**Kick-off: mains busbar kit for the modular drive**

Panel builders who join our drive modules side by side need a ready-made conductor to carry the mains past each module and feed it. We will supply a kit of three identical busbars, one per phase: 1,000 kits, or 3,000 bars, a year.

**Electrical.** 480 V, 50 Hz, 1,000 A through each bar, with at most 20 W lost including its end joints. The module draws up to 300 A per phase. Cabinet air is dry and reaches 60 °C; nothing may pass 105 °C. Faults reach 50 kA for 0.1 s, with a 105 kA peak. The cabinet gives touch protection.

**Fixed neighbours**, measured from the centre of the support pattern:
- Four insulators, 195 x 35 mm apart, with faces 25 mm across, M8 screws and 18 mm washers. They may sit 3 mm out either way along the bar.
- At each end, a link 60 mm wide and 10 mm thick, lapping 30 mm. Its two 10.5 mm holes for M10 lie 30 mm apart across the width. The hole rows of the two links are 245 mm apart.
- Four module conductors at 45 mm pitch, their row centred 2 mm to the right and 18 mm up. Palms are up to 5 mm thick, with 8.4 mm holes for M8; at least 20 x 20 mm must touch.

The phases stand one above another at 100 mm centres. No bar may be over 70 mm high.

**Fitting and service.** Every connection is made and undone from the front with a torque wrench, at 39 N·m for M10 and 20 N·m for M8. Nobody can hold anything behind. The fitter must be able to hang a link or conductor in place before tightening it, and joints must stay tight through daily heating and cooling.

**Mass and cost.** A complete kit weighs 5.5 kg at most, so one person can carry it with the rest of the module hardware. Aim for 23 dollars a bar, tooling included, fasteners apart.

# The design

**What has to fit on one conductor**

The neighbours fix most of the plan: four support points, two M10 joints at each end and four M8 joints along the upper part. I am free to choose the conductor, the way the joints clamp and the way the supports get their adjustment.

I start with the width. The link holes are 30 mm apart, and I want at least 1.5 diameters of metal from an M10 centre to any edge. That gives 30 + 2 x 15 = 60 mm, the same as the link. An 80 mm bar breaks the 70 mm height limit. A 50 mm bar leaves only 10 mm beside each M10 centre. Lengthwise the same margin gives 245 + 2 x 15 = 275 mm, and the link's 30 mm lap is then centred on its fasteners.

Thickness follows from the losses. At 105 °C, copper of 60 x 10 mm has 0.023 µΩ·m x 0.275 m / 600 mm² = 10.5 µΩ. With skin effect, holes, slots and both end joints I estimate 17 µΩ, so 17 W at 1,000 A. At 8 mm thick the bar's share grows by a quarter and the total reaches about 20 W, with nothing in hand. At 12 mm the bar alone weighs about 1.65 kg, and three with fasteners pass 5.5 kg. So it is 60 x 10.

Aluminium is lighter and cheaper. At 60 x 10 it loses about 19 W before any joint is counted. It could be made 16 mm thick, but the clamping pressure worked out below is above the proof stress of the usual conductor alloy. I stay with copper ETP, half hard.

The full section carries 1,000 / 600 = 1.7 A/mm². Beside a pair of support slots 40 x 10 mm remains, which is 2.5 A/mm² over a short length.

**Joints with nobody behind**

Through bolts need a spanner behind. Tapped holes with screws avoid that, but the fitter must then hold a heavy link while starting a screw, and soft copper threads wear each time the joint is opened. One spoiled thread scraps the bar. Fixed studs solve both: the link hangs on them, and only a nut turns.

I choose self-clinching studs, pressed in from behind. In service the nut pulls the head against the rear face, so the clamping load never depends on the press fit. At a torque factor of 0.2, 39 N·m gives 39 / (0.2 x 0.010) = 19.5 kN on M10, and 20 N·m gives 12.5 kN on M8. The M10 head is 15.7 mm across over a 10.05 mm hole, so it bears with 19,500 / 114 = 171 MPa. The M8 head, 12.5 over 8.05, bears with 12,500 / 72 = 174 MPa. Half-hard copper takes that, just under its proof stress of about 200 MPa; annealed bar would let the heads sink.

Eight ribs under each head stop it turning. On M10 they sink 1.6 mm and reach about 2.05 mm beyond the ring, at a mean radius of 6.5 mm. At 250 MPa on the flanks they hold 8 x 250 x 1.6 x 2.05 x 6.5 = 43 N·m. The same sum for M8 gives 22 N·m. Those are thin margins over 39 and 20, though in normal tightening part of the wrench torque is lost under the nut. The ring drives copper into an undercut neck, which stops the stud falling out backwards while the nut is off.

Stud lengths come from the stack. On M10, a 10 mm link, a flattened 1.6 mm washer and an 8.4 mm nut need 20 mm. A 35 mm stud stands 25 mm out of the bar. A 30 mm stud would stand out exactly 20, with its pointed end inside the nut. On M8, 5 + 1.4 + 6.8 = 13.2 mm, and a 25 mm stud stands out 15.

Under each nut goes a conical contact washer, 20 mm across on M10 and 16 on M8. It flattens at full torque and springs back as the joint settles or cools. Two M10 studs press the lap with about 39,000 / 1,600 = 24 N/mm². Current crosses from face to face; the steel only clamps. A 20 x 20 mm contact, about 340 mm² without its hole, would carry all 300 A at 0.9 A/mm².

**Supports that are never quite in place**

Round holes would give an M8 screw a fraction of a millimetre. I use slots 15 x 10 mm, which let it move (15 - 8) / 2 = 3.5 mm each way. They also take up the growth between supports, about 0.25 mm over 75 K. With a 25 mm insulator face at the worst end of that travel, 1.3 mm remains to the nearest stud head; faces up to 27 mm still clear.

The fault force is 2 x 10⁻⁷ x 105,000² / 0.1 = 22 kN per metre, or 6.1 kN on the bar, acting across its width. Four M8 screws at 12.5 kN and a friction of 0.15 hold 7.5 kN. Between supports the bending moment is 22 x 195² / 8 = 105 N·m, giving about 23 MPa at a section through an M8 hole. Even tripled at the hole's edge, to about 70 MPa, that is harmless to copper with a proof stress of 200 MPa.

**Making 3,000 a year**

The bar is sawn from drawn 60 x 10 flat, so the drawn faces serve as contact faces without machining. Milling the slots would work, but it costs machine time on every bar. The cost aim and volume favour a press tool that cuts all four slots and the four 5 mm corners in one stroke. The cut length is about 4 x 41.4 + 4 x 7.1 = 194 mm. At 10 mm thick and 200 MPa in shear that is roughly 390 kN, within a 50-tonne press. The slot is as wide as the bar is thick, which keeps the punch sturdy.

Tumbling then rounds the edges by 0.3 mm. The stud holes come afterwards, because clinching needs a sharp rear edge and a straight, accurate wall, and a punched wall breaks out towards the back. They are drilled 10.05 and 8.05 mm, +0.09/0, and countersunk 0.3 mm at the front only. Matt tin of about 8 µm keeps the joint faces clean and leaves the holes within 0 to 0.13 mm over their studs.

Studs, washers and ISO 4032 nuts are bought. The studs are class 9.8, much harder than the copper they must enter.

The tinned bar is inspected, then all eight studs are pressed in from behind and checked for seating and squareness. The washers go on with their rims towards the bar, and the nuts are run down until the washers just press. Three bars make a kit.

**Check against the brief**

- Losses, 20 W: estimated 17 W; to be tested.
- 105 °C in 60 °C air: missed by calculation. 17 W from 0.04 m² at about 8 W/m²K, usual for tinned bar in still air, gives a 53 K rise, so 113 °C, if the links draw no heat off. Before release the bar needs a dark coat outside its joint faces, which isn't in the model yet, or the buyer must confirm moving air; then to be tested.
- Fault: the copper warms about 5 K, or 10 K beside the slots, so it must run at 95 °C or less beforehand. The supports hold 7.5 kN against 6.1 kN by calculation. The links add 22 N per mm of free length, so 7.5 kN covers 340 mm of conductor per bar; the buyer must give the module spacing, and a wider one needs more support. The friction is assumed; to be tested.
- Height, 70 mm: met, 60 mm, which leaves 40 mm of air between the bars at 480 V, where an 8 kV impulse needs 8 mm.
- Kit mass, 5.5 kg: met, 3 x 1.6 = 4.8 kg.
- Links and conductors: met. The hole patterns match, and the nuts are full on a 10 mm link and a 5 mm palm. A 20 x 20 mm contact needs 10 mm above the M8 centres and has 12.
- Front access and hanging before tightening: met by the layout. The ribs' hold at 39 and 20 N·m is to be tested on first samples.
- Joints staying tight through heating and cooling: to be tested.
- Support error, ±3 mm: missed with links fitted. The slots alone give ±3.5 mm. But a full 30 mm lap ends 107.5 mm from the centre, and the screw's washer already reaches 106.5 mm. Outward travel there is only 1 mm. Links cut back to a 27 mm lap would restore it, but the brief fixes them at 30 mm, so the buyer must agree to shorter links before I release the bar. The loss test must then be run on the shorter lap. The model shows no links, so it doesn't have this remedy.
- Cost, 23 dollars: not costed. The stock section and the single press stroke serve it, but copper, tooling, drilling, tinning and clinching must be priced before release.

One more trade-off is mine. The module's row puts the M8 studs 12 mm from the upper edge, while the usual advice for such a stud is 12.7 mm from a free edge. A fence on the clinching anvil therefore backs that edge, and samples from each lot are tried for push-out.

design.py (build123d, millimetres) builds the pieces and their assembly, and ends with product, the parts list, where each made piece names the folder of its shop programs. Its other words: bodies: what moves as one, the first standing still; joins: how the copies of a body hold; joints: a tree, each at 0 in the pose drawn; stops: copies that meet at the end of a range; order: each copy with the way it comes from, and how far; show: about six seconds of the product at work; stands: false if it is held, hung or bolted down; mounted: what a wall, door or bench holds; set: formed after fitting; part_of: the larger machine; yearly: how many are made in a year; spec: the ratings, loads, sizes and flows of such a product; tools: tool points with their payload; tolerances: datums, sizes and fits that matter, by piece.

FILE: design.py
"""Mains busbar of a modular drive: one phase, with clinch studs, contact washers and nuts."""
from collections import namedtuple

from build123d import *


# Bar
LENGTH, WIDTH, THICKNESS = 275, 60, 10
CORNER = 5
EDGE_BREAK = 0.3  # rounded by tumbling; countersunk at the stud holes
END_INSET, END_PITCH = 15, 30
TAP_FIRST, TAP_PITCH, TAP_COUNT = 72, 45, 4  # from the left end; the row lies 2 right of the middle
TAP_INSET = 12  # under the stud's 12.7 for a free edge, so the clinching anvil backs this edge
SLOT_LENGTH, SLOT_WIDTH = 15, 10  # for M8 screws with DIN 6796 washers, 3.5 of travel each way
SLOT_INSET, SLOT_PITCH = 40, 35
SUPPORT_FACE = 27  # the widest insulator face that clears the stud heads over all that travel
HOLE_PLAY, HOLE_BAND = 0.05, 0.09  # as drilled; tinned, a clinch hole is 0 to 0.13 over its stud

# Clinch studs for lugs with holes of 10.5 and 8.4; ISO 261 threads, plain at the nominal diameter
Stud = namedtuple("Stud", "d pitch length point")
END_STUD = Stud(d=10, pitch=1.5, length=35, point=1.1)  # two pitches stand out over a link of 12
TAP_STUD = Stud(d=8, pitch=1.25, length=25, point=0.6)  # two pitches over a lug's palm of 4, one over 5.5
# Under the head, ribs key the stud and a ring drives copper into the neck behind it
Head = namedtuple("Head", "d height sunk rib_width rib_taper ring_d neck_d neck_length")
END_HEAD = Head(d=15.7, height=2.3, sunk=1.6, rib_width=1.4, rib_taper=0.6, ring_d=11, neck_d=9, neck_length=2)
TAP_HEAD = Head(d=12.5, height=1.8, sunk=1.3, rib_width=1.1, rib_taper=0.5, ring_d=8.8, neck_d=7.2, neck_length=1.6)
RIBS, HEAD_ROUND, PLAIN_SHANK = 8, 0.5, 4

# Conical contact washers, NF E 25-511 narrow series; the nuts press them from free to fitted
Washer = namedtuple("Washer", "bore d thickness free fitted")
END_WASHER = Washer(bore=10.2, d=20, thickness=1.6, free=2.3, fitted=2.1)
TAP_WASHER = Washer(bore=8.2, d=16, thickness=1.4, free=2, fitted=1.8)
WASHER_ROUND = 0.3

# Hexagon nuts, ISO 4032
Nut = namedtuple("Nut", "flats height")
END_NUT = Nut(flats=16, height=8.4)
TAP_NUT = Nut(flats=13, height=6.8)

END_HOLES = [(i * (LENGTH / 2 - END_INSET), j * END_PITCH / 2) for i in (-1, 1) for j in (1, -1)]
TAP_HOLES = [(TAP_FIRST + i * TAP_PITCH - LENGTH / 2, WIDTH / 2 - TAP_INSET) for i in range(TAP_COUNT)]
SLOTS = [(i * (LENGTH / 2 - SLOT_INSET), j * SLOT_PITCH / 2) for i in (-1, 1) for j in (1, -1)]
TERMINALS = [(row, n + 1) for row, holes in (("End", END_HOLES), ("Tap", TAP_HOLES)) for n in range(len(holes))]
FRONT, REAR = [0, -1, 0], [0, 1, 0]
UP = (Align.CENTER, Align.CENTER, Align.MIN)


def make_bar_blank():
    """The bar before the studs go in; its rear face lies on z = 0."""
    with BuildPart() as bar:
        Box(LENGTH, WIDTH, THICKNESS, align=UP)
        chamfer(bar.edges().filter_by(Axis.Z), CORNER)
        with BuildSketch(), Locations(*SLOTS):
            SlotOverall(SLOT_LENGTH, SLOT_WIDTH)
        extrude(amount=THICKNESS, mode=Mode.SUBTRACT)
        fillet(bar.faces().filter_by(Axis.Z).edges(), EDGE_BREAK)
        for holes, stud in ((END_HOLES, END_STUD), (TAP_HOLES, TAP_STUD)):  # clinch holes, sharp behind
            radius = (stud.d + HOLE_PLAY) / 2
            with Locations(Plane.XY.offset(THICKNESS)), Locations(*holes):
                CounterSinkHole(radius, radius + EDGE_BREAK, counter_sink_angle=90)
    return bar.part


def make_bar():
    """The bar as clinched: the studs' rings and ribs sink in and drive copper into their necks."""
    blank = make_bar_blank()
    seats = [(END_HOLES, END_STUD, END_HEAD, make_end_stud()), (TAP_HOLES, TAP_STUD, TAP_HEAD, make_tap_stud())]
    with BuildPart() as bar:
        add(blank)
        # Half of the displaced copper fills the neck; the slight swell that the rest leaves is drawn flat
        for holes, size, head, stud in seats:
            with Locations(*holes):
                Cylinder((size.d + HOLE_PLAY) / 2, head.sunk + head.neck_length, align=UP)
                add(stud, mode=Mode.SUBTRACT)
    return bar.part


def clinch_stud(size, head):
    """The head bears on z = 0, the shank points up."""
    neck_end = head.sunk + head.neck_length
    with BuildPart() as stud:
        with BuildSketch(), PolarLocations(0, RIBS // 2, angular_range=180):
            Rectangle(head.d, head.rib_width)
        extrude(amount=head.sunk)
        Cone(head.d / 2, head.d / 2 - head.rib_taper, head.sunk, align=UP, mode=Mode.INTERSECT)
        Cylinder(head.ring_d / 2, head.sunk, align=UP)
        with Locations((0, 0, -head.height)):
            Cylinder(head.d / 2, head.height, align=UP)
        Cylinder(head.neck_d / 2, neck_end, align=UP)
        with Locations((0, 0, neck_end)):
            Cylinder(size.d / 2, size.length - neck_end, align=UP)
        chamfer(stud.edges().group_by(Axis.Z)[-1], size.point)
        fillet(stud.edges().group_by(Axis.Z)[0], HEAD_ROUND)
    return stud.part


def contact_washer(size):
    """The rim stands on z = 0."""
    inner, outer = size.bore / 2, size.d / 2
    with BuildPart() as washer:
        with BuildSketch(Plane.XZ) as section:
            Polygon((outer, 0), (outer, size.thickness), (inner, size.fitted),
                    (inner, size.fitted - size.thickness), align=None)
            fillet(section.vertices().group_by(Axis.X)[-1].sort_by(Axis.Y)[-1], WASHER_ROUND)
        revolve(axis=Axis.Z)
    return washer.part


def hexagon_nut(size, stud):
    """Stands on z = 0."""
    with BuildPart() as nut:
        with BuildSketch():
            hexagon = RegularPolygon(size.flats / 2, 6, major_radius=False)
        Cylinder(hexagon.radius, size.height, align=UP)
        chamfer(nut.edges().filter_by(GeomType.CIRCLE), size.flats / 20)
        extrude(amount=size.height, mode=Mode.INTERSECT)
        Hole(stud.d / 2)
    return nut.part


def make_end_stud():
    return clinch_stud(END_STUD, END_HEAD)


def make_tap_stud():
    return clinch_stud(TAP_STUD, TAP_HEAD)


def make_end_washer():
    return contact_washer(END_WASHER)


def make_tap_washer():
    return contact_washer(TAP_WASHER)


def make_end_nut():
    return hexagon_nut(END_NUT, END_STUD)


def make_tap_nut():
    return hexagon_nut(TAP_NUT, TAP_STUD)


def on_bar(x=0, y=0, z=0):
    """The bar stands on its long edge, with its front face on y = 0."""
    return Location((0, THICKNESS, WIDTH / 2), (90, 0, 0)) * Location((x, y, z))


def bought(row, stud, washer):
    """The stud, washer and nut of one row of terminals."""
    thread = {"male": True, "d": stud.d, "pitch": stud.pitch, "from": [0, 0, PLAIN_SHANK], "to": [0, 0, stud.length]}
    return {
        f"{row} stud": {"bought": f"self-clinching stud M{stud.d}x{stud.length}, ribbed head, class 9.8",
                        "material": "bolt steel 23MnB4", "finish": "zinc steel", "threads": [thread]},
        f"{row} washer": {"bought": f"conical spring washer NF E 25-511 Z, {washer.bore} x {washer.d} x {washer.thickness}, "
                                    f"free height {washer.free}", "material": "spring steel", "finish": "zinc steel"},
        f"{row} nut": {"bought": f"ISO4032 M{stud.d}", "finish": "zinc steel"},
    }


def terminal_joints(row, holes, stud):
    """Each nut runs off its stud, then its washer comes off, so that a lug can go on."""
    for n, (x, y) in enumerate(holes, 1):
        nut_name, washer_name = f"{row} nut {n}", f"{row} washer {n}"
        reach = stud.length - THICKNESS
        off = 360 * reach / stud.pitch
        line = {"on": "bar", "at": list(on_bar(x, y, THICKNESS).position), "axis": FRONT, "comes_out": True}
        # 0 is the nut as delivered; full torque turns it a third of a turn on, until the washer is flat
        yield {"name": nut_name, "moves": nut_name, "type": "screw", "pitch": stud.pitch, "range": [0, off], **line}
        yield {"name": washer_name, "moves": washer_name, "type": "slide", "range": [0, reach],
               "after": {nut_name: off}, **line}


def lug_seats(row, holes, stud):
    return [[f"{row} stud-{n}", f"stud M{stud.d}", list(on_bar(x, y, THICKNESS).position), FRONT]
            for n, (x, y) in enumerate(holes, 1)]


def copies(kind):
    return [f"{row} {kind}-{n}" for row, n in TERMINALS]


if __name__ == "__main__":
    end_stud, end_washer, end_nut = make_end_stud(), make_end_washer(), make_end_nut()
    tap_stud, tap_washer, tap_nut = make_tap_stud(), make_tap_washer(), make_tap_nut()
    assembly = Compound(children=[
        on_bar() * make_bar(),  # Bar-1
        *[on_bar(x, y) * end_stud for x, y in END_HOLES],  # End stud
        *[on_bar(x, y) * tap_stud for x, y in TAP_HOLES],  # Tap stud
        *[on_bar(x, y, THICKNESS) * end_washer for x, y in END_HOLES],  # End washer
        *[on_bar(x, y, THICKNESS) * tap_washer for x, y in TAP_HOLES],  # Tap washer
        *[on_bar(x, y, THICKNESS + END_WASHER.fitted) * end_nut for x, y in END_HOLES],  # End nut
        *[on_bar(x, y, THICKNESS + TAP_WASHER.fitted) * tap_nut for x, y in TAP_HOLES],  # Tap nut
    ])

joints = [*terminal_joints("End", END_HOLES, END_STUD), *terminal_joints("Tap", TAP_HOLES, TAP_STUD)]
nuts_open = {j["name"]: 0.6 * j["range"][1] for j in joints if j["type"] == "screw"}
washers_open = {j["name"]: 0.55 * j["range"][1] for j in joints if j["type"] == "slide"}

product = {
    "name": "Drive mains busbar",
    "yearly": 3000,  # 1,000 kits of three
    "part_of": "variable speed drive cabinet",
    "stands": False,
    "mounted": ["Bar-1"],  # screwed through its slots to the cabinet's insulators
    "pieces": {
        "Bar": {"folder": "bar", "material": "copper ETP", "finish": "matt tin", "set": True},  # half hard
        **bought("End", END_STUD, END_WASHER),
        **bought("Tap", TAP_STUD, TAP_WASHER),
    },
    "bodies": {
        "bar": ["Bar-1", *copies("stud")],
        **{f"{row} {kind} {n}": [f"{row} {kind}-{n}"] for row, n in TERMINALS for kind in ("nut", "washer")},
    },
    # Clinched: the press sinks ring and ribs in and fills the neck, so form holds the stud, not interference
    "joins": [[stud, "Bar-1", "press"] for stud in copies("stud")],
    "joints": joints,
    "stops": [
        *[{"joint": f"{row} nut {n}", "at": 0, "between": [f"{row} nut-{n}", f"{row} washer-{n}"]} for row, n in TERMINALS],
        *[{"joint": f"{row} washer {n}", "at": 0, "between": [f"{row} washer-{n}", "Bar-1"]} for row, n in TERMINALS],
    ],
    "order": [
        {"put": ["Bar-1"]},
        {"put": copies("stud"), "from": REAR, "travel": 40},
        {"put": copies("washer"), "from": FRONT, "travel": 30},
        {"put": copies("nut"), "from": FRONT, "travel": 30},
    ],
    "show": [
        {"move": nuts_open, "seconds": 2.2},
        {"move": washers_open, "seconds": 0.8},
        {"move": dict.fromkeys(washers_open, 0), "seconds": 0.8},
        {"move": dict.fromkeys(nuts_open, 0), "seconds": 2.2},
    ],
    "tolerances": {"Bar": {
        "general": "ISO 2768-mK",
        "datums": [[0, 0, THICKNESS], [0, WIDTH / 2, THICKNESS / 2], [-LENGTH / 2, 0, THICKNESS / 2]],
        "features": [{"at": [x, y, THICKNESS / 2], "size": [0, HOLE_BAND], "position": 0.4}  # before plating
                     for x, y in END_HOLES + TAP_HOLES],
    }},
    "spec": {
        # Bare, IP00: the cabinet gives touch protection, earthing and fuses. Ratings
        "volts": 480, "amps": 1000, "hz": 50, "ka": 50, "bil_kv": 8, "cooling": "AN", "ip": 0,
        "watts_lost": 17,  # at 105 C, with skin effect, holes, slots and both end joints
        "size": [LENGTH, END_STUD.length + END_HEAD.height, WIDTH], "celsius": [-30, 105],
        "grams": 1600,  # with its fasteners
        "loads": [
            {"joint": "End nut 1", "newton_metres": 39},
            {"joint": "Tap nut 1", "newton_metres": 20},
            # The short-circuit force is spread along the bar; here it acts at the middle
            {"on": "Bar-1", "newtons": 6100, "way": [0, 0, -1], "at": [0, THICKNESS / 2, WIDTH]},
        ],
        "mates": [
            *lug_seats("End", END_HOLES, END_STUD), *lug_seats("Tap", TAP_HOLES, TAP_STUD),
            ["Bar-1", f"slots for support insulators with M8 screws and faces to {SUPPORT_FACE} across"],
        ],
        "swap": {"pull": FRONT, "grip": "Bar-1", "release": "nuts and mounting screws", "live": False, "tools": True},
    },
}
